**Background**
Shipyards and tank shops weld long upright stiffener plates to flat decks. By hand this is slow, kneeling work, and a floor tractor loses its way among deck fittings. The buyer runs and repairs its own machines. It needs a portable welding carriage that is guided by the plate's top edge, travels along it and swings a MIG/MAG torch across the seam.

**Goals**
- Weld the fillet at the plate's foot, and deck seams 75 to 150 mm from the plate with the torch upright.
- Travel both ways at up to 15.7 mm/s (about 940 mm/min).
- Swing the torch at up to 60 degrees/s, with a weave at least 50 mm wide over deck seams.
- Leave no more than 150 mm unwelded at either end of a plate, and stop there by itself.
- Hold the torch's position when the power fails.
- Let the owner change worn running parts with hand tools.

**Constraints**
- Work: mild steel plate 6 mm thick, standing 131 mm above a flat deck, often dusty. All seams lie on one side; the other side is free for 250 mm.
- Torch: straight machine type, barrel 16 to 22 mm, 1 kg with its share of the hose.
- Loads: hose drag of 100 N along the seam; a 100 N tug on the hose away from the plate; 20 N from the loose hose loop; a 100 N knock on the nozzle; 350 N when snatched up by hand.
- Mass: at most 13 kg without the hose, for one person to lift.
- Supply: 24 V DC, 100 W.
- Surroundings: spatter, grinding dust, and a plate heated by the weld. Welding current must stay out of bearings and electronics.
- Volume: 300 a year. The maker is a small machine shop working in batches. It can't justify dies or large moulding tools, and one fitter builds each carriage at a bench.

**Design reasoning**

**Staying on the edge**

The weight can hang on the plate's top edge, but it can't drive the carriage. Ten kilograms on driven edge rollers with friction of 0.42 grip with 10 × 9.81 × 0.42 = 41 N, and the hose drags with 100 N. So the edge rollers run free and something else must press driven wheels on the plate. A sprung counter-roller on the far face would do it, but it would sit on the weld side, in the torch's way. I take magnets: two neodymium blocks, 40 × 30 × 15 mm, on a 20 mm steel yoke, 5.3 mm from the plate. I put their pull at 490 N, an estimate to be measured, because a 6 mm plate saturates. At 0.42 that grips with 206 N.

All four wheels must drive. With one axle driven, about half the grip counts, 103 N, which leaves almost nothing over the hose's drag.

The wheels must fit between the deck and the edge rollers, so their rows are only 69 mm apart. This limits how high the hose may pull. The magnets act 39.5 mm above the lower tyres. A tug on the body's top, 153.5 mm above those tyres, lifts the upper ones at 490 × 39.5 / 153.5 = 126 N; I count on 110 N, too little over the 100 N tug. At the top of the cable arm, 412 mm up as drawn, 47 N would do it. The hose is therefore anchored on the near end plate, at the magnets' height and 90 mm off the middle. With the wheels 51 mm off, that takes 490 × 51 / (51 + 90) = 177 N. The arm's peg carries only the loose loop.

**Drive in a hot, narrow box**

The lowest tyres run 37 mm above the weld root and the magnets 46 mm. Silicone tyres stand about 230 °C and this magnet grade 150 °C. I expect the plate to stay below 150 °C there, but that needs a thermocouple. A stainless pan, 4 mm from the plate, is meant to keep spatter out.

The motor has no room between the wheels, so it lies above a bulkhead. A 12 rpm worm gear motor drives the far axle through 18 and 36 teeth: 6 rpm on 50 mm tyres is 942 mm/min. At 196 N of thrust the axles need 196 × 0.025 = 4.9 N m, or 2.45 N m at the motor. It gives 3.5, and the rest covers losses.

The gear teeth push sideways with 4.9 / 0.018 / cos 20° = 290 N, more than I want on a gear motor's shaft. The pinion gets its own journal and bearing in the bulkhead, and slots in the motor bracket let the motor line up with it.

A chain on 14-tooth sprockets takes half the thrust to the other axle. It pulls 98 × 25 / 14.27 = 172 N against 200 N allowed for duplex 04C. It runs through the 20 mm gap between the magnets, hence stainless steel, and its joining clip passes 2.3 mm under the upper magnet. A roller on a sliding post tensions it, set by a screw under the body.

Each edge roller sits on a square bar that can be raised 70 mm for taller plates. The bars are 127 mm long, which just fills their guide blocks when fully raised. On the 131 mm plate their lower ends pass 22 mm over the deck; bars 19 mm longer would pass only 3 mm over it, and a weld bead or scrap there would catch them.

**Reaching over the plate**

A steel upright on the body's end carries a 22 mm chromed arm across the edge. A 16 mm arm would be lighter, but it bends (22/16)⁴ = 3.6 times as much, and the nozzle hangs some 260 mm below it. The upright gives 90 mm of height and a rack in the arm gives 115 mm of reach. A hand slide with an M8 screw adds 48 mm of fine height at 1.25 mm a turn.

A locking screw on the arm would have to be freed for every correction during a weld. Instead, disc springs load a split clamp so that the arm slides at about 130 N greased. That is above the 100 N knock, yet only 130 × 0.006 = 0.8 N m at the knob. A key in the arm's keyway stops it turning and ends its travel.

**Swinging without play**

A crank would fix the weave's width mechanically and need a brake. I drive the torch's shaft through a single-start worm and a 30-tooth wheel, so that width, centre and dwell are set on the panel. A 300 rpm gear motor gives 10 rpm, which is 60 degrees/s. The 1 kg load, taken at the nozzle 203 mm from the shaft, asks for 2.0 N m at worst, and the spring described below adds up to 0.7, against 4 N m rated. The lead angle is 4.8 degrees, so greased bronze on steel should hold still without power.

The mesh needs 0.1 mm of backlash. At 15 mm radius that becomes 0.1 × 203 / 15 = 1.4 mm at the nozzle. A torsion spring keeps the wheel on one flank, except with the torch upright and swung more than 9 degrees outward: at 20 degrees the load pushes back with 2.0 × sin 20° = 0.68 N m against the spring's 0.19. The spring needs more preload, or the centre's shift a limit there.

A 100 N knock at the tip, square to the torch, puts 100 × 203 / 15 = 1,350 N on the worm. Two angular contact bearings take it, each good for 2,400 N at rest, and a threaded plug removes their end play. Phenolic jaws and bushes keep the welding current off the shaft.

**Making, wiring and building it**

At 300 a year the body plates, clamps, slide and gearbox are milled from 6061, with bores and pockets that a straight tool can reach. Sheet parts are laser cut, and folded where needed. Axles, gears and the upright are C45. The tyres are moulded onto turned hubs, the one small mould I accept. Bearings, chain, sprockets, worm wheel, motors and switches are bought.

The control box hangs on the body's back cover. Its latching stop button breaks the supply of both motor drivers and the arc relay. The motor and sensor leads enter through grommets. One five-core lead with a plug at each end serves the oscillator, and inside the box, leads with different pins have plugs that can't change places. The six potentiometers' plugs are alike, as are those of start and weld, so the final test must try every control and sensor. Swapped in a repair, the edge sensors' would let the carriage run off the plate and fall, so the near one's has three pins and the far one's four; the direction switch's has five.

A light sensor in each guide block looks at the plate 108 mm from the carriage's middle and stops travel and arc while both rollers are still on the edge.

The fitter stands the axles in the bottom plate, adds magnets and chain, then the bulkhead, motor, walls and pan. The rollers follow, then the box as shell, board and wired cover, then the arm column, oscillator and torch holder as finished units, and last the cable arm and the oscillator's lead. To change a tyre, the owner removes the pan, slackens three set screws, frees the gear's circlip on the far axle and draws the axle out downward.

**What holds and what must be tried**

- Fillet: met. With the torch at 42 degrees the tip stands 18 mm from the root.
- Deck seams: met, the upright torch covers 56 to 170 mm from the plate, for 75 to 150.
- Travel speed: met, 15.7 mm/s.
- Swing: met, 60 degrees/s. With the tip 15 mm above the deck, 50 mm needs 6.5 degrees each way; the limit is 8.
- Unwelded ends: met, 93 and 123 mm of the 150 allowed, unequal because the torch stands 15 mm off the middle.
- Hose drag: 196 N of drive and 206 N of grip against 100 N. To be tested; an anchor on the body's top would also tip the carriage along the edge.
- Tug away from the plate: 177 N against 100, on the magnets' estimated pull. To be tested: peeling off, the carriage could fall on the welder. A safety lanyard must go under the anchor screw; it isn't in the model yet.
- Loose loop: 20 N hangs downward on the peg, but a 47 N outward pull there would lift the tyres. To be tested with the real hose.
- Knock: the worm's bearings hold. The head clamp and torch hub grip by friction and may slip first. If they don't, the worm wheel's keyway sees 20,300 / 6 / (10 × 1.5) = 226 MPa, which would dent cast bronze. The wheel is therefore also bonded to its shaft with a strong retaining compound, which then bears 20,300 / 6 = 3,380 N on 34 × 14.5 mm of bore, or 7 MPa. The bond is to be tested on the stainless shaft; wheel and shaft are replaced together. The wheel's teeth would bear 20.3 / 4 = 5 times their rated load, and their root stress must still be worked out.
- Snatch on the handle: the screws hold; if only the top plate's two rear M4 screws carry it, each takes 175 N in shear, where an M4 of class 8.8 bears over 3,000. The bought polyamide handle is to be tested.
- Torch sizes: met, 16 to 22 mm in a vee.
- Holding without power: to be tested under vibration.
- Mass: 10 to 11 kg by estimate against 13, to be weighed.
- Room behind the plate: met, 205 mm of 250 with the arm drawn fully back and the cable arm set upright.
- Supply: met, 46 W rated and 24 × 2.8 = 67 W at most, of 100.
- Heat at tyres and magnets: to be tested.
- Spatter and grinding dust: not shown. The pan is open at the tyres, and the magnets draw steel dust to the chain; a long run on a dusty plate must show whether the drive needs more shielding.
- Current insulation: phenolic at both jaws and hub; to be tested with spatter on it. The steel edge rollers join the body to the work, so the paths of stray return current through their bearings and the supply lead must be worked out.
- Worn running parts: to be tried. Tyres, chain and edge rollers change with hand tools, with the carriage off the plate. Pressed-in bearings would need a press, so they slide into their seats, and a weak retaining compound, 8 MPa at most, holds their outer rings. They are driven or drawn out from behind. At the worm's foot the compound also holds the inner ring, with up to π × 6 × 6 × 8 = 905 N: the throated wheel wraps round the worm, so the worm must leave first. With the torch, the gearbox lid and the bearing plug off, a punch from below taps it loose, and it is turned out upward, as it went in. If the ring comes along, a vice holds the ring and the worm is twisted out of it, with up to 905 × 0.003 = 2.7 N m. Then the wheel comes out with its shaft, and what is left of the bearing is driven down through the plug's hole. The one in the gearbox's back wall holds with up to π × 24 × 6 × 8 = 3,620 N. Two long M3 screws, in place of the set screws that close the holes behind it, push it out with 1,810 N each, which takes about 0.2 × 1,810 × 0.003 = 1.1 N m.

design.py (build123d, millimetres) builds the pieces and their assembly, and ends with product, the parts list, where each made piece names the folder of its shop programs. Its other words: bodies: what moves as one, the first standing still; joins: how the copies of a body hold; joints: a tree, each at 0 in the pose drawn; stops: copies that meet at the end of a range; couples: gears, screws, belts and cables; springs: their two ends; cables: drawn only; order: each copy with the way it comes from, and how far; show: about six seconds of the product at work; stands: false if it is held, hung or bolted down; mounted: what a wall, door or bench holds; yearly: how many are made in a year; spec: the ratings, loads, sizes and flows of such a product; drives: what moves each axis; tools: tool points with their payload. Part 1 of 5:

FILE: design.py
"""Edge-guided magnetic welding carriage with a pendulum oscillator.

x is normal to the work plate, toward the torch; y runs along the plate's edge; z is up.
"""
import math
from functools import cache

from build123d import *


EX, EY, EZ = Vector(1, 0, 0), Vector(0, 1, 0), Vector(0, 0, 1)
BOTH = (-1, 1)
ABOVE = (Align.CENTER, Align.CENTER, Align.MIN)
BELOW = (Align.CENTER, Align.CENTER, Align.MAX)

# ---- Standard sizes
PITCH = {2: 0.4, 3: 0.5, 4: 0.7, 5: 0.8, 6: 1, 8: 1.25}
CLEARANCE = {2: 2.4, 3: 3.4, 4: 4.5, 5: 5.5, 6: 6.6, 8: 9}
COUNTERBORE = {3: 6, 4: 7.5, 5: 9.5, 6: 11}
HEAD_ROOM = 0.4  # a counterbore is so much deeper than its head
CAP_HEAD = {3: (5.5, 2.5), 4: (7, 3), 5: (8.5, 4), 6: (10, 5), 8: (13, 6)}  # ISO 4762: head, key
BUTTON_HEAD = {3: (5.7, 1.65, 2), 4: (7.6, 2.2, 2.5)}  # ISO 7380: head, height, key
PAN_HEAD = {2: (4, 1.6), 3: (5.6, 2.4), 4: (7, 2.6)}  # ISO 7045 M2 and M3, GB/T 823 M4: head, height
SUNK_HEAD, SUNK_KEY = 2.24, {3: 2, 4: 2.5, 6: 4}  # ISO 10642: head over thread, key
NUT = {3: (5.5, 2.4), 6: (10, 5.2)}  # ISO 4032: flats, height
BEARING = {6000: (10, 26, 8, 15.1), 688: (8, 16, 5, 10.6), 6801: (12, 21, 5, 14.9), 6901: (12, 24, 6, 15.8), 626: (6, 19, 6, 10.2)}  # bore, outside, width, inner ring
SEAT = {size: (round(outside + 0.02, 2), width) for size, (_, outside, width, _) in BEARING.items()}  # the outer ring slides in and is held by retaining compound: diameter, depth
CIRCLIP = {8: (7.6, 0.8, 3.2), 10: (9.6, 1, 3.3)}  # DIN 471: groove, thickness, lug
KEYWAY = {4: (2.5, 1.8), 5: (3, 2.3)}  # DIN 6885: depth in the shaft, in the hub
CLINCH_HOLE = 4.2  # M3 clinch nuts and standoffs
LEAD_IN = 0.5
RUN = 0.04  # running clearance, off the shaft
SLIP = 0.02  # off a ground shaft that is pushed through its bearings by hand
PRESS = 0.03
DOWEL_SLOT = 1  # the second of two dowels meets a slot, so much longer than wide
MODULE, BACKLASH = 1, 0.08

# ---- Work plate, which the carriage hangs on
WORK_T, WORK_H, WORK_FROM, WORK_TO = 6, 131, -135, 558  # it stands on a deck at z = 0

# ---- Drive body; its heights count from its underside
BODY_Z, BODY_L, BODY_H = 25, 180, 175
FRAME_BACK, FRAME_FRONT, WALL, COVER_T = -84, -6, 10, 6
INSIDE = BODY_L / 2 - WALL
BULKHEAD_H = 102
SCREW_INSET = 4.5
TOP_SCREW_X, BOTTOM_SCREW_X, BULKHEAD_SCREW_X = (-69.5, -20.5), (-69.5, -34), (-34,)
END_SCREWS = [(x, h) for xs, h in ((TOP_SCREW_X[:1], BODY_H - SCREW_INSET), (BOTTOM_SCREW_X, SCREW_INSET), (BULKHEAD_SCREW_X, BULKHEAD_H + WALL / 2)) for x in xs]
CORNER_SCREW = (TOP_SCREW_X[1], BODY_H - SCREW_INSET)
COVER_SCREW_Y = 76  # beside the control box, so that the cover comes off with the box on it
COVER_SCREWS = [(s * COVER_SCREW_Y, h + WALL / 2) for h in (0, BULKHEAD_H, BODY_H - WALL) for s in BOTH]
PAN_T, PAN_GAP, PAN_RIM, PAN_WINDOW = 1, 4, 9.5, (34, 24)
PAN_PLAY = 0.2  # inside each rim, for the brake's scatter; the screws draw the rims in
PAN_HALF_L, PAN_HALF_H = BODY_L / 2 + PAN_PLAY + PAN_T, BODY_H / 2 + PAN_PLAY + PAN_T
PAN_SCREW_X, PAN_SCREW_Y, PAN_SCREW_H = -10, 69, (20, 139)
HANDLE_X, HANDLE_PITCH, HANDLE_L, HANDLE_W, HANDLE_H, HANDLE_FOOT, HANDLE_GRIP, HANDLE_CHEEK = -66.5, 120, 144, 25, 40, 13, 100, 3
# The hose's strain relief and the safety lanyard go under this screw in the near end plate, at the magnets' height, where they bear a tug of 177 N; the cable peg carries only the slack loop to the torch
ANCHOR_X = -66

# ---- Travel drive: 12 rpm at the gear motor, 2:1 to the axles, 942 mm/min
WHEEL_D, WHEEL_W, RIM_D, WHEEL_NOSE, WHEEL_L, WHEEL_BOSS, WHEEL_SET, NOSE_D = 50, 20, 41, 1.5, 29.5, 22, 25.5, 15
RIM_GROOVE = (39, 8)  # diameter, width; the lands beside it are knurled, and the rim is primed before the tyre is moulded on
TYRE_SQUEEZE = 0.3  # the magnets pull the tyres so far flat against the work
# The lower bearing locates each axle, between circlip and hub. The upper one floats: its hub is locked AXLE_FLOAT short of it, whatever the length of the parts between.
# To change a tyre, take off the pan, slacken three set screws, free the gear's circlip and draw the axle out downward; the wheels leave by the open front.
AXLE_D, AXLE_X, AXLE_FOOT, AXLE_RELIEF, AXLE_FLOAT, AXLE_END = 10, TYRE_SQUEEZE - WHEEL_D / 2, 2, 20, 0.3, 2.2
# Duplex chain 04C-2 in stainless steel, as it passes between the magnets: it pulls 172 N at the rated load and may pull 200.
CHAIN_PITCH, CHAIN_ROLLER, CHAIN_ROWS, CHAIN_W, CHAIN_H = 6.35, 3.3, (-3.2, 3.2), 14.3, 60
CHAIN_JOINT, CHAIN_CLIP = 19, 1.5  # the connecting link, and how far its pins and spring clip stand up; they pass 2.3 mm under the upper magnet
CHAIN_SPAN, CHAIN_LEG = 16, 9  # pitches between the axles, and from each to the tension roller
SPROCKET_TEETH, SPROCKET_HUB, SPROCKET_FOOT, SPROCKET_SET = 14, 20, -16, -11.5
AXLE_Y = CHAIN_PITCH * CHAIN_SPAN / 2
SPROCKET_R = CHAIN_PITCH / 2 / math.sin(math.pi / SPROCKET_TEETH)
TENSION_X = AXLE_X - math.sqrt((CHAIN_LEG * CHAIN_PITCH) ** 2 - AXLE_Y ** 2)
TENSION_D, TENSION_W, TENSION_BORE, TENSION_POST, TENSION_THREAD, TENSION_SLOT = 22, 16, 10, 16, 11, (-6, 1)  # the slot takes up 2% of the chain's length, from outside
TENSION_H = CHAIN_H - TENSION_W / 2
WHEEL_H = (WALL + WHEEL_NOSE + WHEEL_W / 2, BULKHEAD_H - AXLE_FLOAT - WHEEL_NOSE - WHEEL_W / 2)
AXLE_FLATS = (WALL + WHEEL_SET, CHAIN_H + SPROCKET_SET, BULKHEAD_H - AXLE_FLOAT - WHEEL_SET)
GEAR_H, GEAR_TEETH, GEAR_W, GEAR_NOSE, GEAR_FLAT = BULKHEAD_H + BEARING[6000][2], 36, 8, 4, 4
GEAR_TOP = GEAR_H + GEAR_NOSE + GEAR_W
# A journal under the pinion's teeth runs in a bearing in the bulkhead, which takes most of their side load off the motor's shaft
PINION_JOURNAL, PINION_TEETH, PINION_W, PINION_L, PINION_HUB, PINION_SET, PINION_COVE, PINION_RELIEF = 6, 18, 9.5, 21, 15, 18, 0.6, 18
PINION_H, PINION_TOP = BULKHEAD_H + WALL - BEARING[6801][2], PINION_JOURNAL + PINION_W
MOTOR_X = AXLE_X - MODULE * (GEAR_TEETH + PINION_TEETH) / 2
POST_L, BRACKET_T = 15, 3
BRACKET_H = BULKHEAD_H + WALL + POST_L
MOTOR_H = BRACKET_H + BRACKET_T
MOTOR_BOX, MOTOR_END, MOTOR_CAN, MOTOR_CAN_L, ENCODER_L, MOTOR_SHAFT, MOTOR_FLAT, MOTOR_SHAFT_L = (58, 40, 33), 18, 31.5, 52, 14, 8, 3, 15
MOTOR_HOLES = [(x, y) for x in (-35, 13) for y in (-15, 15)]
POSTS = [(-78, 64), (-78, 16), (-22, 26)]
BRACKET_OUTLINE = [(-83, 9), (-28, 9), (-15, 22), (-15, 30), (-30, 45), (-30, 71), (-83, 71)]
LEAD_Y, LEAD_H = -48, MOTOR_H + MOTOR_BOX[2] / 2  # where the motor's lead leaves the body
# One north and one south pole face the 6 mm work across 5.3 mm and pull 490 N, with 1.6 T in the yoke: 206 N of grip on a dusty plate (friction 0.42).
# They stand 5 mm above the middle of the wheels, against the hose's pull, and 46 mm above the weld at the plate's foot.
MAGNET, MAGNET_FACE, MAGNET_PITCH, MAGNET_H = (15, 40, 30), -5.3, 50, 61  # x, y, z
YOKE_X, YOKE_T, YOKE_W, YOKE_SCREW_Y = -28.5, 20, 48, 13

# ---- Edge rollers
GUIDE_X, GUIDE_H, GUIDE, GUIDE_SCREWS = -34, 89, (36, 44, 25), [(x, y) for x in (-12, 12) for y in (-14.5, 14.5)]
BAR, BAR_L, BAR_HEAD, BAR_PLAY, BAR_RISE = 16, 127, 7.5, 0.1, 70
ROLLER_D, ROLLER_L, ROLLER_SEATS, ROLLER_BORE, NECK_D, NECK_SEAT, NECK_THREAD = 21, 68, (5.5, 9), 14, 10, 12, 9.5
ROLLER_Z, ROLLER_Y = WORK_H + ROLLER_D / 2, BODY_L / 2 + BAR / 2
NECK_L = -GUIDE_X - BAR / 2 + ROLLER_SEATS[0] - BEARING[688][2]
ROLLER_AXLE_L = -GUIDE_X - BAR / 2 + ROLLER_L - 1
DRIVER_SLOT = (1.2, 1.5)
# A flat light sensor, sunk in each guide block, looks at the work 10 mm ahead of the roller's axis: the carriage stops with both rollers on the edge
EDGE_SENSOR, EDGE_LENS, EDGE_AHEAD, EDGE_SENSOR_SCREWS, EDGE_CORD = (21, 12, 4), 17.5, 10, [(5, -4), (5, 4)], 2.4  # length, width, thickness; lens and screws count from the lead's end
EDGE_Y = ROLLER_Y + EDGE_AHEAD
EDGE_FOOT, EDGE_FLOOR = EDGE_Y - EDGE_LENS - BODY_L / 2, GUIDE[0] / 2 - EDGE_SENSOR[2] - PAN_HEAD[2][1]  # where it lies in its block
EDGE_POCKET = (23, 12.5, 2)  # length, width, corner
# Its lead runs under block and bar in a groove of the end plate, and enters behind the tyre by a hole that passes its plug
EDGE_LEAD_X, EDGE_GROOVE, EDGE_PORT_X, EDGE_PORT_D = GUIDE_X + EDGE_FLOOR + EDGE_SENSOR[2] / 2, (4, 8), -45, 12  # the groove's width and depth
EDGE_LEAD_HOLE = (-66, -64, 14)  # in the bulkhead: x, y, diameter

# ---- Control box; as its operator sees it: x to the right, y up, z toward the panel
SPACER_T, SPACER, SPACER_Y = 6, (100, 80), -20
BOX_Z, BOX_LEFT, BOX_RIGHT, BOX_H, BOX_D, BOX_T, BOX_LIP, BOX_STRIP = 105, -70, 68.5, 182, 78.5, 1.2, 14, 17
PANEL_T, PANEL_STOP, CORNER_GAP = 1.5, 5.5, 0.5  # corner seams and bend reliefs are filled with sealant
PANEL_Z = BOX_D + PANEL_T
BOX_SCREWS = [(x, y) for x in (-40, 40) for y in (-50, 10)]
BOX_SCREW_Y, PANEL_SCREW_X, STRIP_SCREW_Z = 83, 58, 10.5
SOCKET = {16: (33, 25), 19: (35, 27)}  # shell: flange, screw circle
SOCKET_FLANGE, SOCKET_H, SOCKET_BACK = 2, 11, 11
END_Z, FUSE_Y, TRIGGER_Y, SUPPLY_Y = 42.5, 45, -4, -62.5
TOP_Z, WEAVE_SOCKET_X, BLANK_X, BLANK_HOLE = 52, 27, -34, 18
POTS = [(45, 65), (0, 65), (-45, 65), (45, 32), (-45, 32), (-22, 48)]  # speed, width, weave speed, two dwells, centre
POT_NAMES = ("speed", "width", "weave speed", "left dwell", "right dwell", "centre")
TOGGLES = [(0, 28), (45, -9), (45, -42)]  # weld or dry run, direction, power
BUTTONS = [(-38, -51), (-8, -51), (22, -51)]  # stop, start, pilot lamp
POT_BUSH, TOGGLE_BUSH, BUTTON_BUSH, FUSE_BUSH, PANEL_PLAY = 7, 12, 16, 12, 0.3
POT_SHAFT, POT_TOP, POT_LUGS, TOGGLE_LUGS = 6, 15, 4, 9.5
BUTTON_FLOOR, BUTTON_STROKE = 12, 2.5
GROMMET_HOLE, GROMMET_BORE = 20, 8  # the bare holes pass the motor's plug, 18.2 across its corners; split grommets then close round the three leads
DISPLAY_AT, DISPLAY_WINDOW, DISPLAY_BOARD, DISPLAY_POST, WINDOW_T = (-18, -11), (48, 17), (76, 44), 12, 1.5
DISPLAY_HOLES = [(x, y) for x in (-33, 33) for y in (-17, 17)]
BOARD_AT, BOARD, BOARD_T, BOARD_POST = (-7, -11), (104, 124), 1.6, 8
BOARD_HOLES = [(x, y) for x in (-46, 46) for y in (-56, 56)]
HEADERS = {"speed": (30, 54), "width": (7, 54), "weave speed": (-28, 54), "left dwell": (30, 42), "right dwell": (-28, 42), "weld": (7, 42), "centre": (-11, 42),
           "direction": (42, 6), "start": (-2, -54), "lamp": (14, -54), "stop": (-28, -54), "supply": (31, -53), "trigger": (42, -10),
           "travel": (38, 28), "weave": (38, -27), "display": (-40, 16), "near edge": (42, 17), "far edge": (42, -39)}  # the middle of each keyed header on the control board
# Series and number of ways: headers are alike only where their pins are, so that unlike leads can't change places; the edge sensors' differ too, as the carriage would run off the plate if they were swapped
HEADER_KIND = {"supply": ("VH", 2), "stop": ("VH", 3), "lamp": ("PH", 2), "near edge": ("PH", 3), "far edge": ("PH", 4), "direction": ("PH", 5),
               "start": ("XH", 2), "weld": ("XH", 2), "trigger": ("XH", 4), "display": ("XH", 5), "travel": ("XH", 6), "weave": ("XH", 7),
               **{name: ("XH", 3) for name in POT_NAMES}}
HEADER_PITCH = {"PH": 2, "XH": 2.5, "VH": 3.96}  # JST's series for 2 A, 3 A and 10 A
DISPLAY_HEADER = (-14, 17)

# ---- Upright and cross arm
COLUMN_X, UPRIGHT_T, UPRIGHT_W, UPRIGHT_FOOT, UPRIGHT_NECK, UPRIGHT_SHOULDER, UPRIGHT_TOP = -78, 6, 31, 115, 250, 264, 294
SLOT_W, UPRIGHT_SLOT, UPRIGHT_SCREW_Z = 6.6, (126.5, 246.5), (156.5, 186.5)
ARM_Y, ARM_Z, ARM_D, ARM_FROM, ARM_L, ARM_SPIGOT, ARM_SPIGOT_L, ARM_DIMPLE = 116, 269.5, 22, -124, 190, 16, 17, 177
# The spigot's end slips into the end block, so that the key clocks it before the press bites; a screw through the slide's back holds it home
ARM_PILOT, SPIGOT_KEY, ARM_THREAD = 5, (5, 14), 14.5
CLAMP_L, CLAMP_FRONT, CLAMP_BACK, CLAMP_UNDER, CLAMP_SLIT, CLAMP_BEVEL = 58, BODY_L / 2 + UPRIGHT_T - ARM_Y, 26, 14, 4.5, 8
CLAMP_OVER = UPRIGHT_TOP - ARM_Z
CLAMP_SCREW_Z, KEY_SCREW_X, CLAMP_SCREW_X, LINK_PIVOT_X, PINCH_X = 16, 0, 19.5, -19.5, (-10.5, 10.5)
CLAMP_DOWELS, CLAMP_DOWEL_SEAT, CLAMP_DOWEL_HOLE = [(-22, 2), (22, 2)], 3.5, 4.1  # two pins 4 x 10 take the arm's moment, 660 N each at 29 N m
# The bore is relieved over the rack, so that it bears only on the arm's ground round, and is hard anodised and greased
RACK_RELIEF_D, RACK_RELIEF_Y, HARD_COAT = 16, 4.7, 0.03  # the coat closes the bore by its thickness
# Five disc springs under each friction screw, 3.75 high when free, press with 150 N: the arm slides at 130 N greased and 320 N dry, 0.8 and 2 N m at its knob
DISC, DISCS, DISC_STACK, DISC_SEAT, DISC_WASHER_T = (10, 5.2, 0.5), 5, 3.35, (10.4, 5), 1  # DIN 2093 A 10: outside, bore, thickness
REACH = (-80, 35)
KEY_T, KEY_L, KEY_TOP, KEY_HOLE, TONGUE, ARM_KEYWAY = 4, 33, 22, 5.2, (2, 14), 2.5
FEED_TEETH, FEED_SHIFT, FEED_W, FEED_SHAFT, FEED_BUSH, FEED_ROOM, FEED_L = 12, 0.4, 14, 10, 12, 15.5, 104
RACK_LINE = ARM_D / 2 - MODULE
FEED_Y = RACK_LINE + MODULE * (FEED_TEETH / 2 + FEED_SHIFT)
RACK_GAPS = [COLUMN_X - ARM_FROM + k * math.pi * MODULE for k in range(-13, 28)]
KNOB_SPACER_D, KNOB_SPACER_L = 15, 54
LARGE_KNOB, SMALL_KNOB, KNOB_H, KNOB_SET, KNOB_BORE = (50, 28, FEED_SHAFT), (40, 22, 6), 34, 6, 20  # star, hub, bore
SHAFT_FLAT, FLAT_L = 0.5, 10

# ---- Cable arm
LINK_W, LINK_T, LOWER_LINK, UPPER_LINK, UPPER_SLOT, LOWER_ANGLE, UPPER_ANGLE = 20, 5, 170, 83, 66, 114, 12
FRICTION_T = 1  # a washer of brake lining in the elbow
# Two toothed washers lock the lower pivot in steps of 12 degrees; each has a lug in a slot, one in the upright and one in the link
LOCK_D, LOCK_T, LOCK_TEETH, LOCK_LUG, LOCK_LUG_H, LOCK_LIFT, PIVOT_SCREW_L = 18, 1.5, 30, 5.5, 2, 1.5, 25
PEG_D, PEG_L, PEG_THREAD, PEG_TAIL = 6, 72, 20, 12

# ---- Fine slide
END_BLOCK, END_BLOCK_OVER = (17.5, 32, 45), 11.5
END_BLOCK_SCREWS = [(y, z) for y in (-11.5, 11.5) for z in (-27.5, 6.5)]  # from the arm's axis
SLIDE_X, SLIDE_Z, SLIDE_T, SLIDE_W, SLIDE_L, SLIDE_WALL, CAP_T = ARM_FROM + ARM_L + END_BLOCK[0], 195, 25, 52, 105, 7, 8
CAP_SCREWS = [(x, s * y) for x, y in ((3.7, 12), (21.3, 22.3)) for s in BOTH]
SCREW_X, SCREW_D, JOURNAL, COLLAR_D, SCREW_TOP, CAP_BUSH = 17, 8, 6, 11, 134, 8
ROD_X, ROD_Y, ROD_D, ROD_SEAT, ROD_BUSH, ROD_BUSH_L = 14.5, 12, 8, 5, 10, 12
SADDLE_Z, SADDLE_L, SADDLE_GAP, SADDLE_SCREW_Z = 3, 56, 0.5, (19, 37)
NUT_D, NUT_L, NUT_SEAT = 12, 16, 22
HEAD_PLATE_T = 4
HEAD_PLATE_X = SLIDE_X + SLIDE_T + SADDLE_GAP
HEAD_PLATE_OUTLINE = [(-18, -11), (28.5, -11), (28.5, -27), (48.5, -27), (48.5, 18), (30, 32), (-18, 32)]  # y, z from the head's pivot

# ---- Oscillator; from the weave shaft's axis, in the middle of the gearbox
PIVOT, HEAD_LEAN, HEAD_SWING = (156, ARM_Y, 209), 2.7, (-3, 6.4)
SPIGOT_AT, SPIGOT_D = (17, -3), 22
HEAD_CLAMP_Y, HEAD_CLAMP_T, HEAD_CLAMP_OVER, HEAD_CLAMP_UNDER, HEAD_SLIT, LEVER_X, HEAD_CLAMP_SCREW_Z = 28.5, 20, 18, 27, 2, -17, (-8.5, -20.5)
CASE_LEFT, CASE_RIGHT, CASE_BOTTOM, CASE_TOP, CASE_D, FRONT_T, REAR_T, LID_T = -24.5, 45.5, -53, 18, 56, 15, 10, 8
# The spigot ends just behind its clamp. A washer screwed to its end keeps the head on while the lever is slack
SPIGOT_END, SPIGOT_THREAD, SPIGOT_WASHER = HEAD_CLAMP_Y + HEAD_CLAMP_T + 0.2, 12.5, (6.4, 30, 1.5)
CASE_FRONT, CASE_REAR = FRONT_T - CASE_D / 2, CASE_D / 2 - REAR_T
JACK_SCREW_Z = (-10, 10)  # set screws close these holes; longer screws in their place push the weave shaft's back bearing out
CASE_SCREW_X, FRONT_SCREW_Z, LID_SCREW_Y = (-20, 41), (-4, -33), 22.5
CASE_DOWELS, CASE_DOWEL_HOLE = [(-19.5, -46), (40.5, -46)], 7
LID_DOWELS, LID_DOWEL_SEAT, LID_DOWEL_HOLE = [(-20.6, 0), (41.4, 0)], 6, 5  # their seats are cut in one set-up with the worm's bearing seats, in gearbox and lid
CHAMBER_R, CHAMBER_RIGHT, SUMP, SUMP_AT = 16.8, 37.3, (21, 19), (-3.5, -38.5)
WORM_PITCH_D, WORM_L, WORM_NECK, WORM_COVE, WORM_COLLAR, WORM_TOP, WORM_SET, WHEEL_TEETH = 12, 20, 9, 0.6, 14, 32, 29.5, 30
WORM_PLAY = 0.1  # backlash: the fixed centres may close by 0.14 before the mesh binds
WORM_LEAD = math.pi * MODULE
WORM_X = (WORM_PITCH_D + MODULE * WHEEL_TEETH) / 2
WORM_WHEEL_D, WORM_WHEEL_W, WORM_WHEEL_L, WORM_WHEEL_HUB = 32.8, 10, 14.5, 22
WORM_FOOT = -CHAMBER_R - BEARING[626][2]
# A plug under the worm's two angular contact bearings is screwed up from outside until the end play is gone, and locked with threadlocker
ADJUSTER_D, ADJUSTER_PITCH, ADJUSTER_L, ADJUSTER_NOSE, ADJUSTER_RECESS, ADJUSTER_SLOT = 20, 1, 11, (18.5, 3), (14, 2), (2.5, 2)
ADJUSTER_THREAD, ADJUSTER_WAY, ADJUSTER_CORE = (-36, -24.3), 21, 19.1  # the foot bearing goes in through the thread's core
WEAVE_SHIM = 0.5  # picked by measuring the stack, to take up the output shaft's end play
WEAVE_D, WEAVE_OUT, WEAVE_COLLAR, WEAVE_RELIEF, WEAVE_KEY, SEAL = 12, 46, 15, 19, (4, 14), (22, 7)
# A torsion spring round the collar keeps the wheel on one flank of the worm, the one that the torch's weight loads: 0.43 N m at the centre, 0.19 to 0.68 over the range
SPRING_WIRE, SPRING_R, SPRING_COILS, SPRING_PITCH, SPRING_PRELOAD = 1.8, 9.5, 2.5, 1.9, 35
SPRING_LEG, SPRING_BEND, SPRING_TOE, SPRING_HOLE = 22, 3.6, 4, (2, 7, 0.8)  # the leg lies on the chamber's floor, the toe in the wheel's face: diameter, depth, chamfer
SENSOR_D, SENSOR_L, SENSOR_EAR_T, SENSOR_EARS, SENSOR_LEAD, SENSOR_CORD, LEAD_BUSH = 25, 8, 3.5, [(-11.5, 12), (11.5, 12)], (-3, 14), 2, 4.5
ROTOR_BORE = WEAVE_D + 0.03  # the sensor's brittle magnet ring is bonded to the shaft on the bench, with retaining compound, and enters the sensor with it
FLANGE_D, FLANGE_T, FLANGE_BORE, FLANGE_PILOT, NOTCH_W, NOTCH_H, NOTCH_ANGLES = 34, 8, 16, (19, 2), 4, 5.5, (-45, -135)
GEARHEAD_D, GEARHEAD_L, GEARHEAD_RING, CAN_D, CAN_L, GEARHEAD_SHAFT = 33, 34, 7, 32, 50, 6
GEARHEAD_SCREWS = [(13, 0), (0, 13), (-13, 0), (0, -13)]
ADAPTER_SCREWS = [EX.rotate(Axis.Z, a) for a in range(45, 360, 90)]
ADAPTER_SCREW_Z, ADAPTER_THREAD = GEARHEAD_L - 4.5, 8
CAN_SCREWS, CAN_SCREW_Z = [EX.rotate(Axis.Z, a) for a in (-60, 120)], GEARHEAD_L + GEARHEAD_RING + 4
GEARHEAD_Z = CASE_TOP + LID_T + FLANGE_T
HOOD_Z, HOOD_D, HOOD_BORE, HOOD_L, HOOD_END, HOOD_ROUND, HOOD_SLIT, COLLAR_L, COLLAR_GAP, COLLAR_TURN = 84, 42, 38, 72, 5, 2, (1, 20), 14, 5, 150
CLIP_W, CLIP_T, CLIP_TURN = 12, 0.7, 210
CONNECTOR, CONNECTOR_Y = (12, 8, 5), -9.5

# ---- Torch holder; from the hub's front face, z along the torch
TORCH_ANGLE, HUB_Y, HUB_T, HUB_R, HUB_BORE, HUB_EAR, HUB_SIDE, HUB_TOP, HUB_HEEL, HUB_SLIT, HUB_PINCH = 27, -50, 20, 17.5, 19, -9.5, 24, 28, -13, 1.5, 19.5
HUB_SCREW_Z = (-6, 9)
BUSH_BORE, BUSH_L, BUSH_FLANGE = WEAVE_D - 0.05, 9.8, (22, 2)  # one bush from each side
END_DISC_T = 2
SWING_T, SWING_SCREWS = 5, [(-61, -43.5), (-41, -23.5)]
SWING_OUTLINE = [(-2, 28, 4), (-2, -7, 12), (-74, -7, 22), (-74, -52, 18), (-28, -52, 12), (19, -24, 14), (19, 28, 4)]  # y, z, radius
TORCH_AT, TORCH_D = (2.5, -51, -33.5), 17
JAW_H, JAW_W, JAW_FACE, LID_FACE, LID_BACK, LID_RIDGE, VEE_R = 37, 44, 2.5, -1.5, -13.5, -16, 4.5
JAW_BACK = HUB_SIDE - TORCH_AT[0]
HINGE_AT, HINGE_W, SWING_PIN_AT, STUD_SLOT = (-7.5, 16.5), 14, (7, -16.5), 11
JAW_PIN, JAW_PIN_L, JAW_PIN_SEAT, JAW_EYE = 4, 35, 3.95, 4.2  # plain pins, tight in the fixed jaw; the stud and the hinged jaw turn on them
TROUGH = (-4, 7.5)
STUD_D, STUD_L, STUD_EYE, STUD_THREAD, STUD_ROOM = 8, 67, 6, 45, 7.5  # its tail swings within STUD_ROOM of the pin
HAND_NUT_D, HAND_NUT_T, HAND_NUT_BOSS = 44, 10, (16, 6)
TORCH_STEPS = {"tip": -169.5, "cone": -137.5, "nozzle": -100.5, "ring": -86.5, "sleeve": -73.5, "body": 32.5, "neck": 50.5, "seal": 60, "top": 81.5}
TORCH_SCREW_WAY = EX.rotate(Axis.Z, -128)
TORCH_SCREW = TORCH_SCREW_WAY * 10.75 + EZ * (TORCH_STEPS["ring"] - 7)


# ---- Features that many pieces share; way points out of the face

def at(point, way=EZ, across=None):
    return Location(Plane(tuple(point), x_dir=across, z_dir=way))


def slab(x, y, z, mode=Mode.ADD):
    """A box between two values along each axis."""
    with Locations((sum(x) / 2, sum(y) / 2, sum(z) / 2)):
        Box(abs(x[1] - x[0]), abs(y[1] - y[0]), abs(z[1] - z[0]), mode=mode)


def holes(points, way, d, depth):
    with Locations(*[at(p, way) for p in points]):
        Cylinder(d / 2, depth, align=BELOW, mode=Mode.SUBTRACT)


def cones(points, way, d, depth, tip=0):
    with Locations(*[at(p, -way) for p in points]):
        Cone(d / 2, tip / 2, depth, align=ABOVE, mode=Mode.SUBTRACT)


def drilled(points, way, d, depth):
    """Blind holes that end in the drill's point."""
    holes(points, way, d, depth)
    cones([Vector(p) - way * depth for p in points], way, d, d / 2 / math.tan(math.radians(59)))


def tapped(points, way, m, depth):
    """Blind threads, drilled three pitches deeper."""
    holes(points, way, m, depth)
    drilled(points, way, round(m - PITCH[m], 2), depth + 3 * PITCH[m])


def counterbored(points, way, m, through):
    holes(points, way, CLEARANCE[m], through)
    holes(points, way, COUNTERBORE[m], m + HEAD_ROOM)


def countersunk(points, way, m, through):
    holes(points, way, CLEARANCE[m], through)
    cones(points, way, SUNK_HEAD * m, SUNK_HEAD * m / 2)


def seats(points, way, d, depth):
    """Bores with a lead-in."""
    holes(points, way, d, depth)
    cones(points, way, d + 2 * LEAD_IN, LEAD_IN, d)


def dowel_seats(points, way, d, depth):
    """For two pins: a reamed hole, and a slot that points at it."""
    first, second = [Vector(p) for p in points]
    drilled([first], way, d, depth)
    with BuildSketch(Plane(second, x_dir=second - first, z_dir=way)) as slot:
        SlotCenterToCenter(DOWEL_SLOT, d)
    extrude(slot.sketch, -depth, mode=Mode.SUBTRACT)


def hex_socket(z, flats, depth):
    with BuildSketch(Plane.XY.offset(z)) as socket:
        RegularPolygon(flats / 2, 6, major_radius=False)
    extrude(socket.sketch, -depth, mode=Mode.SUBTRACT)


def half_section(steps, bores=(), start=0, edge=LEAD_IN):
    """Half of a turned piece: steps and bores are (diameter, z at its end). Corners that stand out are chamfered."""
    def stairs(rows):
        return [(d / 2, z) for (d, end), begin in zip(rows, [start, *[r[1] for r in rows]]) for z in (begin, end)]
    corners = [Vector(p) for p in stairs(steps) + stairs(bores or [(0, steps[-1][1])])[::-1]]
    outline = []
    for before, here, after in zip(corners[-1:] + corners, corners, corners[1:] + corners[:1]):
        back, on = before - here, after - here
        if edge and here.X > 0 and on.cross(back).Z > 0 and min(back.length, on.length) > 2 * edge:
            outline += [here + back.normalized() * edge, here + on.normalized() * edge]
        else:
            outline.append(here)
    return section_of([(p.X, p.Y) for p in outline])


def section_of(points):
    """A half section through points (radius, z)."""
    with BuildSketch(Plane.XZ) as half:
        Polygon(*points, align=None)
    return half.sketch


def rounded_outline(corners, plane=Plane.XY):
    """A polygon through corners (x, y, radius)."""
    with BuildSketch(plane) as outline:
        Polygon(*[c[:2] for c in corners], align=None)
        for x, y, radius in corners:
            if radius:
                fillet(outline.vertices().sort_by_distance((x, y, 0))[0], radius)
    return outline.sketch


def keyway(d, width, middle, length, way=EX):
    """A closed keyway on one side of a shaft along z."""
    with BuildSketch(Plane(way * d / 2 + EZ * middle, x_dir=EZ, z_dir=way)) as slot:
        SlotOverall(length, width)
    extrude(slot.sketch, KEYWAY[width][0], both=True, mode=Mode.SUBTRACT)


def hub_keyway(d, width, z):
    slab((0, d / 2 + KEYWAY[width][1]), (-width / 2, width / 2), z, Mode.SUBTRACT)


def shaft_flat(d, middle):
    slab((d / 2 - SHAFT_FLAT, d), (-d, d), (middle - FLAT_L / 2, middle + FLAT_L / 2), Mode.SUBTRACT)


def d_bore(d, flat, length):
    """A bore along z that fits a shaft with a flat on +x."""
    with BuildSketch() as bore:
        Circle(d / 2)
        with Locations((flat, 0)):
            Rectangle(d, d, align=(Align.MIN, Align.CENTER), mode=Mode.SUBTRACT)
    extrude(bore.sketch, length, mode=Mode.SUBTRACT)


def gear_outline(teeth, plane=Plane.XY, shift=0):
    """Involute teeth, 20 degrees, one of them on +x."""
    pitch, angle = MODULE * teeth / 2, math.radians(20)
    base, tip, root = pitch * math.cos(angle), pitch + MODULE * (1 + shift), pitch - MODULE * (1.25 - shift)

    def flank(r, side, turn):
        roll = math.acos(min(base / r, 1))
        half = (MODULE * (math.pi / 2 + 2 * shift * math.tan(angle)) - BACKLASH) / (2 * pitch) + math.tan(angle) - angle - math.tan(roll) + roll
        return r * math.cos(turn + side * half), r * math.sin(turn + side * half)
    low, step = max(base, root), 2 * math.pi / teeth
    radii = (low, (low + tip) / 2, tip)
    with BuildSketch(plane) as gear:
        with BuildLine():
            for turn in [k * step for k in range(teeth)]:
                for side in BOTH:
                    ThreePointArc(*[flank(r, side, turn) for r in radii])
                    if root < base:
                        Line(flank(root, side, turn), flank(base, side, turn))
                ThreePointArc(flank(tip, -1, turn), flank(tip, 0, turn), flank(tip, 1, turn))
                ThreePointArc(flank(root, 1, turn), flank(root, 0, turn + step / 2), flank(root, -1, turn + step))
        make_face()
    return gear.sketch


def rack_gap(pitch_line, play):
    """The gap between two teeth of a rack or worm, as (height, along) corners."""
    heights = (pitch_line - 1.25 * MODULE, pitch_line + 1.5 * MODULE)
    half = [(h, math.pi * MODULE / 4 + play / 2 + (h - pitch_line) * math.tan(math.radians(20))) for h in heights]
    return [(h, -w) for h, w in half] + half[::-1]


def bend(corner, out, up, span, t):
    """A right-angled bend of inner radius t. corner: where the outer faces would meet; the sheet comes along out and leaves along up."""
    along = Vector(*[abs(v) for v in up.cross(out)])
    with BuildSketch(Plane(Vector(corner) + (up - out) * 2 * t + along * span[0], x_dir=out, z_dir=up.cross(out))) as quarter:
        Circle(2 * t)
        Circle(t, mode=Mode.SUBTRACT)
        Rectangle(2 * t, 2 * t, align=(Align.MIN, Align.MIN), mode=Mode.INTERSECT)
    extrude(quarter.sketch, span[1] - span[0], dir=along)


def socket_screws(shell):
    return [Vector(SOCKET[shell][1] / 2, 0, 0).rotate(Axis.Z, a) for a in (60, 180, 300)]


def socket_holes(place, shell, through, screw=CLEARANCE[3]):
    way = Plane(place).z_dir
    holes([place.position], way, shell + 0.5, through)
    holes([(place * Pos(p)).position for p in socket_screws(shell)], way, screw, through)


# ---- Work plate and drive body

def make_work_plate():
    with BuildPart() as plate:
        slab((WORK_FROM, WORK_TO), (0, WORK_H), (0, WORK_T))
    return plate.part


def deck(end_screw_x, end_screw_z):
    """A level plate of the body, tapped for the end plates and the cover."""
    slab((FRAME_BACK, FRAME_FRONT), (-INSIDE, INSIDE), (0, WALL))
    for s in BOTH:
        tapped([(x, s * INSIDE, end_screw_z) for x in end_screw_x], EY * s, 4, 8)
    tapped([(FRAME_BACK, s * COVER_SCREW_Y, WALL / 2) for s in BOTH], -EX, 4, 7.5)


def make_top_plate():
    with BuildPart() as plate:
        deck(TOP_SCREW_X, WALL - SCREW_INSET)
        holes([(HANDLE_X, s * HANDLE_PITCH / 2, WALL) for s in BOTH], EZ, 6, WALL)
        holes([(PAN_SCREW_X, s * PAN_SCREW_Y, WALL) for s in BOTH], EZ, 3, WALL)
    return plate.part


def make_bottom_plate():
    axles = [(AXLE_X, s * AXLE_Y, WALL) for s in BOTH]
    with BuildPart() as plate:
        deck(BOTTOM_SCREW_X, SCREW_INSET)
        seats(axles, EZ, *SEAT[6000])
        holes(axles, EZ, AXLE_RELIEF, WALL)
        counterbored([(YOKE_X, s * YOKE_SCREW_Y, 0) for s in BOTH], -EZ, 5, WALL)
        holes([(PAN_SCREW_X, s * PAN_SCREW_Y, WALL) for s in BOTH], EZ, 3, WALL)
        with BuildSketch():
            with Locations((TENSION_X + sum(TENSION_SLOT) / 2, 0)):
                SlotCenterToCenter(TENSION_SLOT[1] - TENSION_SLOT[0], SLOT_W)
        extrude(amount=WALL, mode=Mode.SUBTRACT)
    return plate.part


def make_bulkhead():
    axles = [(AXLE_X, s * AXLE_Y, 0) for s in BOTH]
    with BuildPart() as plate:
        deck(BULKHEAD_SCREW_X, WALL / 2)
        seats(axles, -EZ, *SEAT[6000])
        holes(axles, -EZ, AXLE_RELIEF, WALL)
        seats([(MOTOR_X, AXLE_Y, WALL)], EZ, *SEAT[6801])
        holes([(MOTOR_X, AXLE_Y, WALL)], EZ, PINION_RELIEF, SEAT[6801][1] + 1)
        holes([(MOTOR_X, AXLE_Y + s * PINION_RELIEF / 2, WALL) for s in BOTH], EZ, 2.5, WALL)  # a punch drives the bearing out through these
        counterbored([(YOKE_X, s * YOKE_SCREW_Y, WALL) for s in BOTH], EZ, 5, WALL)
        holes([(x, y, WALL) for x, y in POSTS], EZ, 4, WALL)
        for z, way in ((0, -EZ), (WALL, EZ)):
            seats([(*EDGE_LEAD_HOLE[:2], z)], way, EDGE_LEAD_HOLE[2], WALL)
    return plate.part


def end_wall(way):
    """An end of the body, its outer face on z = 0."""
    slab((FRAME_BACK, FRAME_FRONT), (0, BODY_H), (0, -way.Z * WALL))
    counterbored([(x, h, 0) for x, h in END_SCREWS], way, 4, WALL)
    holes([(*CORNER_SCREW, 0)], way, CLEARANCE[4], WALL)
    for z, face in ((0, way), (-way.Z * WALL, -way)):
        seats([(EDGE_PORT_X, GUIDE_H, z)], face, EDGE_PORT_D, WALL)
    with BuildSketch() as groove:
        SlotCenterPoint(((EDGE_PORT_X + EDGE_LEAD_X) / 2, GUIDE_H), (EDGE_LEAD_X, GUIDE_H), EDGE_GROOVE[0])
    extrude(groove.sketch, EDGE_GROOVE[1], dir=-way, mode=Mode.SUBTRACT)
    holes([(GUIDE_X + x, GUIDE_H + y, 0) for x, y in GUIDE_SCREWS], way, 4, WALL)
    holes([(PAN_SCREW_X, h, 0) for h in PAN_SCREW_H], way, 3, WALL)


def make_near_end_plate():
    with BuildPart() as plate:
        end_wall(EZ)
        holes([(ANCHOR_X, MAGNET_H, 0)], EZ, 6, WALL)
    return plate.part


def make_far_end_plate():
    with BuildPart() as plate:
        end_wall(-EZ)
        holes([(COLUMN_X, z - BODY_Z, 0) for z in UPRIGHT_SCREW_Z], -EZ, 6, WALL)
    return plate.part


def make_body_cover():
    with BuildPart() as cover:
        slab((-BODY_L / 2, BODY_L / 2), (0, BODY_H), (0, COVER_T))
        holes([(y, h, COVER_T) for y, h in COVER_SCREWS], EZ, CLEARANCE[4], COVER_T)
        holes([(x, y + BOX_Z - BODY_Z, COVER_T) for x, y in BOX_SCREWS], EZ, 4, COVER_T)
        seats([(-LEAD_Y, LEAD_H, COVER_T)], EZ, GROMMET_HOLE, COVER_T)
    return cover.part


def make_belly_pan():
    t, half_l, half_h = PAN_T, PAN_HALF_L, PAN_HALF_H
    flat_l, flat_h = (2 * t - half_l, half_l - 2 * t), (2 * t - half_h, half_h - 2 * t)
    screw_z = -PAN_SCREW_X - PAN_GAP
    with BuildPart() as pan:
        slab(flat_l, flat_h, (0, t))
        for s in BOTH:
            bend((s * half_l, 0, 0), EX * s, EZ, flat_h, t)
            slab((s * half_l, s * (half_l - t)), flat_h, (2 * t, PAN_RIM))
            bend((0, s * half_h, 0), EY * s, EZ, flat_l, t)
            slab(flat_l, (s * half_h, s * (half_h - t)), (2 * t, PAN_RIM))
            holes([(s * half_l, h - BODY_H / 2, screw_z) for h in PAN_SCREW_H], EX * s, CLEARANCE[3], t)
            holes([(k * PAN_SCREW_Y, s * half_h, screw_z) for k in BOTH], EY * s, CLEARANCE[3], t)
        with BuildSketch():
            with Locations(*[(s * AXLE_Y, h - BODY_H / 2) for s in BOTH for h in WHEEL_H]):
                RectangleRounded(*PAN_WINDOW, 2)
        extrude(amount=t, mode=Mode.SUBTRACT)
    return pan.part


def axle(*top):
    """The set screws of hubs and sprocket bear on flats, so that their marks pass the bearings."""
    groove, clip, _ = CIRCLIP[AXLE_D]
    revolve(half_section([(AXLE_D - SLIP, AXLE_FOOT - clip - 0.1), (groove, AXLE_FOOT), *top], start=AXLE_FOOT - AXLE_END, edge=0.3), Axis.Z)
    for middle in AXLE_FLATS:
        shaft_flat(AXLE_D, middle)


def make_drive_axle():
    groove, clip, _ = CIRCLIP[AXLE_D]
    with BuildPart() as shaft:
        axle((AXLE_D - SLIP, GEAR_TOP), (groove, GEAR_TOP + clip + 0.1), (AXLE_D - SLIP, GEAR_TOP + AXLE_END))
        slab((GEAR_FLAT - SLIP, AXLE_D), (-AXLE_D, AXLE_D), (GEAR_H, GEAR_TOP + AXLE_END), Mode.SUBTRACT)
    return shaft.part


def make_idle_axle():
    with BuildPart() as shaft:
        axle((AXLE_D - SLIP, GEAR_H + AXLE_END))
    return shaft.part


def make_wheel_hub():
    land = WHEEL_NOSE + (WHEEL_W - RIM_GROOVE[1]) / 2
    steps = [(NOSE_D, WHEEL_NOSE), (RIM_D, land), (RIM_GROOVE[0], land + RIM_GROOVE[1]), (RIM_D, WHEEL_NOSE + WHEEL_W), (WHEEL_BOSS, WHEEL_L)]
    with BuildPart() as hub:
        revolve(half_section(steps, [(AXLE_D, WHEEL_L)], edge=0.3), Axis.Z)
        holes([(WHEEL_BOSS / 2, 0, WHEEL_SET)], EX, 4, WHEEL_BOSS / 2)
    return hub.part

def make_tyre():
    hub = make_wheel_hub()
    with BuildPart() as tyre:
        with Locations((0, 0, WHEEL_NOSE + WHEEL_W / 2)):
            Cylinder(WHEEL_D / 2, WHEEL_W - 1)
        fillet(tyre.edges().filter_by(GeomType.CIRCLE), 1)
        holes([(0, 0, WHEEL_L)], EZ, WHEEL_BOSS, WHEEL_L)
        add(hub, mode=Mode.SUBTRACT)
    return tyre.part


def make_axle_gear():
    top = GEAR_NOSE + GEAR_W
    with BuildPart() as gear:
        revolve(half_section([(NOSE_D, GEAR_NOSE), (MODULE * (GEAR_TEETH + 2), top)], edge=0.3), Axis.Z)
        fillet(gear.edges().filter_by(GeomType.CIRCLE).filter_by_position(Axis.Z, GEAR_NOSE, GEAR_NOSE).sort_by(SortBy.RADIUS)[0], 0.6)
        extrude(gear_outline(GEAR_TEETH), top, mode=Mode.INTERSECT)
        d_bore(AXLE_D, GEAR_FLAT, top)
        cones([(0, 0, 0)], -EZ, AXLE_D + 0.6, (AXLE_D + 0.6) / 2)
    return gear.part


def make_motor_pinion():
    """Its bore has the flat of the motor's shaft, which carries the torque; the set screw only keeps it on."""
    with BuildPart() as pinion:
        revolve(half_section([(BEARING[6801][0] - SLIP, PINION_JOURNAL), (MODULE * (PINION_TEETH + 2), PINION_TOP), (PINION_HUB, PINION_L)], edge=0.3), Axis.Z)
        fillet(pinion.edges().filter_by(GeomType.CIRCLE).filter_by_position(Axis.Z, PINION_JOURNAL, PINION_JOURNAL).sort_by(SortBy.RADIUS)[0], PINION_COVE)
        extrude(gear_outline(PINION_TEETH), PINION_L, mode=Mode.INTERSECT)
        d_bore(MOTOR_SHAFT, MOTOR_FLAT, PINION_L)
        cones([(0, 0, PINION_L)], EZ, MOTOR_SHAFT + 0.6, (MOTOR_SHAFT + 0.6) / 2)
        holes([(PINION_HUB / 2, 0, PINION_SET)], EX, 3, PINION_HUB / 2)
    return pinion.part


def make_motor_bracket():
    with BuildPart() as bracket:
        extrude(rounded_outline([(x, y, 3) for x, y in BRACKET_OUTLINE]), BRACKET_T, dir=EZ)
        holes([(MOTOR_X, AXLE_Y, BRACKET_T)], EZ, PINION_HUB + 7, BRACKET_T)
        holes([(MOTOR_X + y, AXLE_Y + x, BRACKET_T) for x, y in MOTOR_HOLES], EZ, CLEARANCE[4], BRACKET_T)
        with BuildSketch():  # the slots let the motor line up with the pinion's bearing
            with Locations(*POSTS):
                SlotCenterToCenter(1, CLEARANCE[4])
        extrude(amount=BRACKET_T, mode=Mode.SUBTRACT)
    return bracket.part


def make_magnet_yoke():
    """Heights count from the rib between the magnets; the chain passes in front of it."""
    ends = (WALL - MAGNET_H, BULKHEAD_H - MAGNET_H)
    floor, rib = MAGNET_FACE - MAGNET[0] - YOKE_X, (MAGNET_PITCH - MAGNET[2]) / 2
    with BuildPart() as yoke:
        slab((-YOKE_T / 2, YOKE_T / 2), (-YOKE_W / 2, YOKE_W / 2), ends)
        for s, end in zip(BOTH, ends):
            slab((floor, YOKE_T), (-YOKE_W, YOKE_W), (s * rib, end), Mode.SUBTRACT)
            tapped([(0, k * YOKE_SCREW_Y, end) for k in BOTH], EZ * s, 5, 9)
    return yoke.part


TENSION_CLIP_H = TENSION_H + TENSION_W + 0.3


def make_tension_post():
    groove, clip, _ = CIRCLIP[TENSION_BORE]
    steps = [(TENSION_POST, TENSION_H), (TENSION_BORE - RUN, TENSION_CLIP_H), (groove, TENSION_CLIP_H + clip + 0.1), (TENSION_BORE - RUN, TENSION_CLIP_H + 2.5)]
    with BuildPart() as post:
        revolve(half_section(steps, start=WALL, edge=0.3), Axis.Z)
        tapped([(0, 0, WALL)], -EZ, 6, TENSION_THREAD)
    return post.part


def make_tension_roller():
    with BuildPart() as roller:
        revolve(half_section([(TENSION_D, TENSION_W)], [(TENSION_BORE, TENSION_W)], edge=0.3), Axis.Z)
    return roller.part


# ---- Edge rollers

def make_guide_block():
    length, width, corner = EDGE_POCKET
    pocket = [(-width / 2, 0, 0), (width / 2, 0, 0), (width / 2, length, corner), (-width / 2, length, corner)]
    with BuildPart() as block:
        Box(*GUIDE, align=ABOVE)
        Box(BAR + BAR_PLAY, GUIDE[1], BAR + BAR_PLAY, align=ABOVE, mode=Mode.SUBTRACT)
        counterbored([(x, y, GUIDE[2]) for x, y in GUIDE_SCREWS], EZ, 4, GUIDE[2])
        holes([(0, 0, GUIDE[2])], EZ, 6, GUIDE[2])
        extrude(rounded_outline(pocket, Plane.YZ.offset(EDGE_FLOOR)), GUIDE[0] / 2, dir=EX, mode=Mode.SUBTRACT)
        holes([(EDGE_FLOOR, y, EDGE_FOOT + z) for z, y in EDGE_SENSOR_SCREWS], EX, 2, EDGE_FLOOR)
    return block.part


def make_roller_bar():
    with BuildPart() as bar:
        slab((BAR_HEAD - BAR_L, BAR_HEAD), (-BAR / 2, BAR / 2), (-BAR, 0))
        seats([(0, 0, 0)], EZ, NECK_D, NECK_SEAT)
        countersunk([(0, 0, -BAR)], -EZ, 4, BAR)
    return bar.part


def make_roller_axle():
    bore, _, width, _ = BEARING[688]
    groove, clip, _ = CIRCLIP[bore]
    end = NECK_L + ROLLER_L - sum(ROLLER_SEATS) + 2 * width
    steps = [(NECK_D, NECK_L), (bore, end), (groove, end + clip + 0.1), (bore, ROLLER_AXLE_L)]
    with BuildPart() as shaft:
        revolve(half_section(steps, start=-NECK_SEAT, edge=0.4), Axis.Z)
        tapped([(0, 0, -NECK_SEAT)], -EZ, 4, NECK_THREAD)
        with Locations((0, 0, ROLLER_AXLE_L)):
            Box(DRIVER_SLOT[0], NECK_D, DRIVER_SLOT[1], align=BELOW, mode=Mode.SUBTRACT)
    return shaft.part


def make_roller():
    seat = SEAT[688][0]
    with BuildPart() as roller:
        revolve(half_section([(ROLLER_D, ROLLER_L)], [(seat, ROLLER_SEATS[0]), (ROLLER_BORE, ROLLER_L - ROLLER_SEATS[1]), (seat, ROLLER_L)]), Axis.Z)
    return roller.part


# ---- Control box

WEAVE_SOCKET = at((WEAVE_SOCKET_X, BOX_H / 2, TOP_Z), EY, EZ) * Rot(0, 0, 10)
TRIGGER_SOCKET, SUPPLY_SOCKET = [at((BOX_RIGHT + PANEL_T, y, END_Z), EX, -EZ) for y in (TRIGGER_Y, SUPPLY_Y)]
PANEL_SCREWS = [(x * PANEL_SCREW_X, y * BOX_SCREW_Y) for x in BOTH for y in BOTH]
BOARD_POSTS = [(BOARD_AT[0] + x, BOARD_AT[1] + y) for x, y in BOARD_HOLES]
DISPLAY_POSTS = [(DISPLAY_AT[0] + x, DISPLAY_AT[1] + y) for x, y in DISPLAY_HOLES]
GROMMET_AT = (-LEAD_Y, BODY_Z + LEAD_H - BOX_Z)


def make_box_shell():
    t, half = BOX_T, BOX_H / 2
    flat_x, flat_y = (BOX_LEFT + 2 * t, BOX_RIGHT - 2 * t), (2 * t - half, half - 2 * t)
    lip_x = (BOX_LEFT + t + CORNER_GAP, flat_x[1])
    with BuildPart() as shell:
        slab(flat_x, flat_y, (0, t))
        for s in BOTH:  # top and bottom, each with a lip for the panel
            bend((0, s * half, 0), EY * s, EZ, flat_x, t)
            slab((BOX_LEFT, BOX_RIGHT), (s * half, s * (half - t)), (2 * t, BOX_D - 2 * t))
            bend((0, s * half, BOX_D), EZ, EY * -s, lip_x, t)
            slab(lip_x, (s * (half - 2 * t), s * (half - BOX_LIP)), (BOX_D - t, BOX_D))
        for x, s, height in ((BOX_LEFT, -1, BOX_D), (BOX_RIGHT, 1, BOX_STRIP)):  # the panel lies on the left wall's edge
            bend((x, 0, 0), EX * s, EZ, flat_y, t)
            slab((x, x - s * t), (t + CORNER_GAP - half, half - t - CORNER_GAP), (2 * t, height))
        holes([(x, y, t) for x, y in BOX_SCREWS], EZ, CLEARANCE[4], t)
        holes([(x, y, t) for x, y in BOARD_POSTS] + [(x, y, BOX_D) for x, y in PANEL_SCREWS], EZ, CLINCH_HOLE, t)
        holes([(BOX_RIGHT, s * BOX_SCREW_Y, STRIP_SCREW_Z) for s in BOTH], EX, CLINCH_HOLE, t)
        holes([(*GROMMET_AT, t)], EZ, GROMMET_HOLE, t)
        holes([(BLANK_X, half, TOP_Z)], EY, BLANK_HOLE, t)
        socket_holes(WEAVE_SOCKET, 16, t)
    return shell.part


def make_box_cover():
    t, side, height = PANEL_T, BOX_RIGHT + PANEL_T, (1 - BOX_H / 2, BOX_H / 2 - 1)
    with BuildPart() as cover:
        slab((BOX_LEFT, side - 2 * t), height, (BOX_D, PANEL_Z))
        bend((side, 0, PANEL_Z), EX, -EZ, height, t)
        slab((BOX_RIGHT, side), height, (PANEL_STOP, PANEL_Z - 2 * t))
        fillet(cover.edges().filter_by(Axis.Z).group_by(Axis.X)[0] + cover.edges().filter_by(Axis.X).group_by(Axis.Z)[0], 2)
        for spots, d in ((POTS, POT_BUSH + PANEL_PLAY), (TOGGLES, TOGGLE_BUSH + PANEL_PLAY), (BUTTONS, BUTTON_BUSH + PANEL_PLAY), (PANEL_SCREWS, CLEARANCE[3]), (DISPLAY_POSTS, CLINCH_HOLE)):
            holes([(x, y, PANEL_Z) for x, y in spots], EZ, d, t)
        with BuildSketch(Plane.XY.offset(BOX_D)):
            with Locations(DISPLAY_AT):
                RectangleRounded(*DISPLAY_WINDOW, 1.5)
        extrude(amount=t, mode=Mode.SUBTRACT)
        holes([(side, s * BOX_SCREW_Y, STRIP_SCREW_Z) for s in BOTH], EX, CLEARANCE[3], t)
        holes([(side, FUSE_Y, END_Z)], EX, FUSE_BUSH + PANEL_PLAY, t)
        socket_holes(TRIGGER_SOCKET, 16, t)
        socket_holes(SUPPLY_SOCKET, 19, t)
    return cover.part


def flat_panel(size, t, spots=(), d=3.2):
    with BuildSketch() as outline:
        RectangleRounded(*size, 3)
        if spots:
            with Locations(*spots):
                Circle(d / 2, mode=Mode.SUBTRACT)
    extrude(outline.sketch, t)


def make_box_spacer():
    with BuildPart() as spacer:
        flat_panel(SPACER, SPACER_T, [(x, y - SPACER_Y) for x, y in BOX_SCREWS], CLEARANCE[5])
        with BuildSketch():
            RectangleRounded(SPACER[0] - 36, SPACER[1] - 24, 8)
        extrude(amount=SPACER_T, mode=Mode.SUBTRACT)
    return spacer.part


def make_display_window():
    with BuildPart() as window:
        flat_panel([size + 8 for size in DISPLAY_WINDOW], WINDOW_T)
    return window.part


def make_control_board():
    with BuildPart() as board:
        flat_panel(BOARD, BOARD_T, BOARD_HOLES)
    return board.part


def make_display_board():
    with BuildPart() as board:
        flat_panel(DISPLAY_BOARD, BOARD_T, DISPLAY_HOLES)
    return board.part


# ---- Upright, cross arm and cable arm

def make_upright():
    """Heights count from the arm's axis."""
    side = [(UPRIGHT_W / 2, UPRIGHT_FOOT, 5), (UPRIGHT_W / 2, UPRIGHT_NECK, 4), (CLAMP_L / 2, UPRIGHT_SHOULDER, 5), (CLAMP_L / 2, UPRIGHT_TOP, 4)]
    with BuildPart() as upright:
        extrude(rounded_outline([(s * x, z - ARM_Z, r) for s in (1, -1) for x, z, r in side[::s]]), UPRIGHT_T, dir=EZ)
        with BuildSketch():
            with Locations((0, sum(UPRIGHT_SLOT) / 2 - ARM_Z)):
                SlotCenterToCenter(UPRIGHT_SLOT[1] - UPRIGHT_SLOT[0], SLOT_W, rotation=90)
            with Locations((LINK_PIVOT_X + LOCK_LUG / 2, CLAMP_SCREW_Z)):
                SlotCenterToCenter(LOCK_LUG, SLOT_W)
        extrude(amount=UPRIGHT_T, mode=Mode.SUBTRACT)
        holes([(x, CLAMP_SCREW_Z, UPRIGHT_T) for x in (KEY_SCREW_X, CLAMP_SCREW_X)], EZ, CLEARANCE[4], UPRIGHT_T)
        dowel_seats([(x, z, 0) for x, z in CLAMP_DOWELS], -EZ, 4, CLAMP_DOWEL_HOLE)
    return upright.part


def make_arm_clamp():
    jaw = -CLAMP_FRONT - KEY_T / 2
    with BuildPart() as clamp:
        slab((-CLAMP_L / 2, CLAMP_L / 2), (CLAMP_FRONT, CLAMP_BACK), (-CLAMP_UNDER, CLAMP_OVER))
        chamfer(clamp.edges().filter_by(Axis.X).group_by(Axis.Z)[0].sort_by(Axis.Y)[0], CLAMP_BEVEL)
        for s in BOTH:
            seats([(s * CLAMP_L / 2, 0, 0)], EX * s, ARM_D + HARD_COAT, CLAMP_L / 2)
        holes([(CLAMP_L / 2, RACK_RELIEF_Y, 0)], EX, RACK_RELIEF_D, CLAMP_L)
        slab((-CLAMP_L, CLAMP_L), (-KEY_T / 2, CLAMP_SLIT - KEY_T / 2), (0, CLAMP_OVER), Mode.SUBTRACT)
        holes([(0, FEED_Y, -CLAMP_UNDER)], -EZ, FEED_ROOM, CLAMP_UNDER + FEED_W / 2 + 0.2)
        seats([(0, FEED_Y, CLAMP_OVER)], EZ, FEED_BUSH, CLAMP_OVER)
        tapped([(CLAMP_SCREW_X, CLAMP_FRONT, CLAMP_SCREW_Z)], -EY, 4, 12.5)
        drilled([(KEY_SCREW_X, CLAMP_FRONT, CLAMP_SCREW_Z)], -EY, CLEARANCE[4], jaw + CLAMP_SLIT + 3)
        holes([(LINK_PIVOT_X, CLAMP_FRONT, CLAMP_SCREW_Z)], -EY, 6, jaw)
        holes([(x, CLAMP_FRONT, CLAMP_SCREW_Z) for x in PINCH_X], -EY, 5, jaw)
        for d, depth in ((CLEARANCE[5], CLAMP_BACK), DISC_SEAT):
            holes([(x, CLAMP_BACK, CLAMP_SCREW_Z) for x in PINCH_X], EY, d, depth)
        drilled([(x, CLAMP_FRONT, z) for x, z in CLAMP_DOWELS], -EY, 4, 10.5 - CLAMP_DOWEL_SEAT)
    return clamp.part


def make_arm_key():
    """Cut from ground flat stock and screwed to the front jaw. Its tongue runs in the arm's keyway; the friction screws pass through it."""
    low, foot = ARM_D / 2 + 0.3, ARM_D / 2 - ARM_KEYWAY + 0.3
    corners = [(-KEY_L / 2, low, 1), (TONGUE[0], low, 0), (TONGUE[0], foot, 0), (TONGUE[1], foot, 0), (TONGUE[1], low, 0), (KEY_L / 2, low, 1), (KEY_L / 2, KEY_TOP, 1), (-KEY_L / 2, KEY_TOP, 1)]
    with BuildPart() as key:
        extrude(rounded_outline(corners), KEY_T, dir=EZ)
        holes([(x, CLAMP_SCREW_Z, KEY_T) for x in PINCH_X], EZ, KEY_HOLE, KEY_T)
        holes([(KEY_SCREW_X, CLAMP_SCREW_Z, KEY_T)], EZ, 4, KEY_T)
    return key.part


ARM_KEYWAY_ENDS = (COLUMN_X - ARM_FROM + TONGUE[0] - REACH[1] - KEY_T / 2, COLUMN_X - ARM_FROM + TONGUE[1] - REACH[0] + KEY_T / 2)
SPIGOT_KEY_Z = ARM_L + ARM_SPIGOT_L / 2
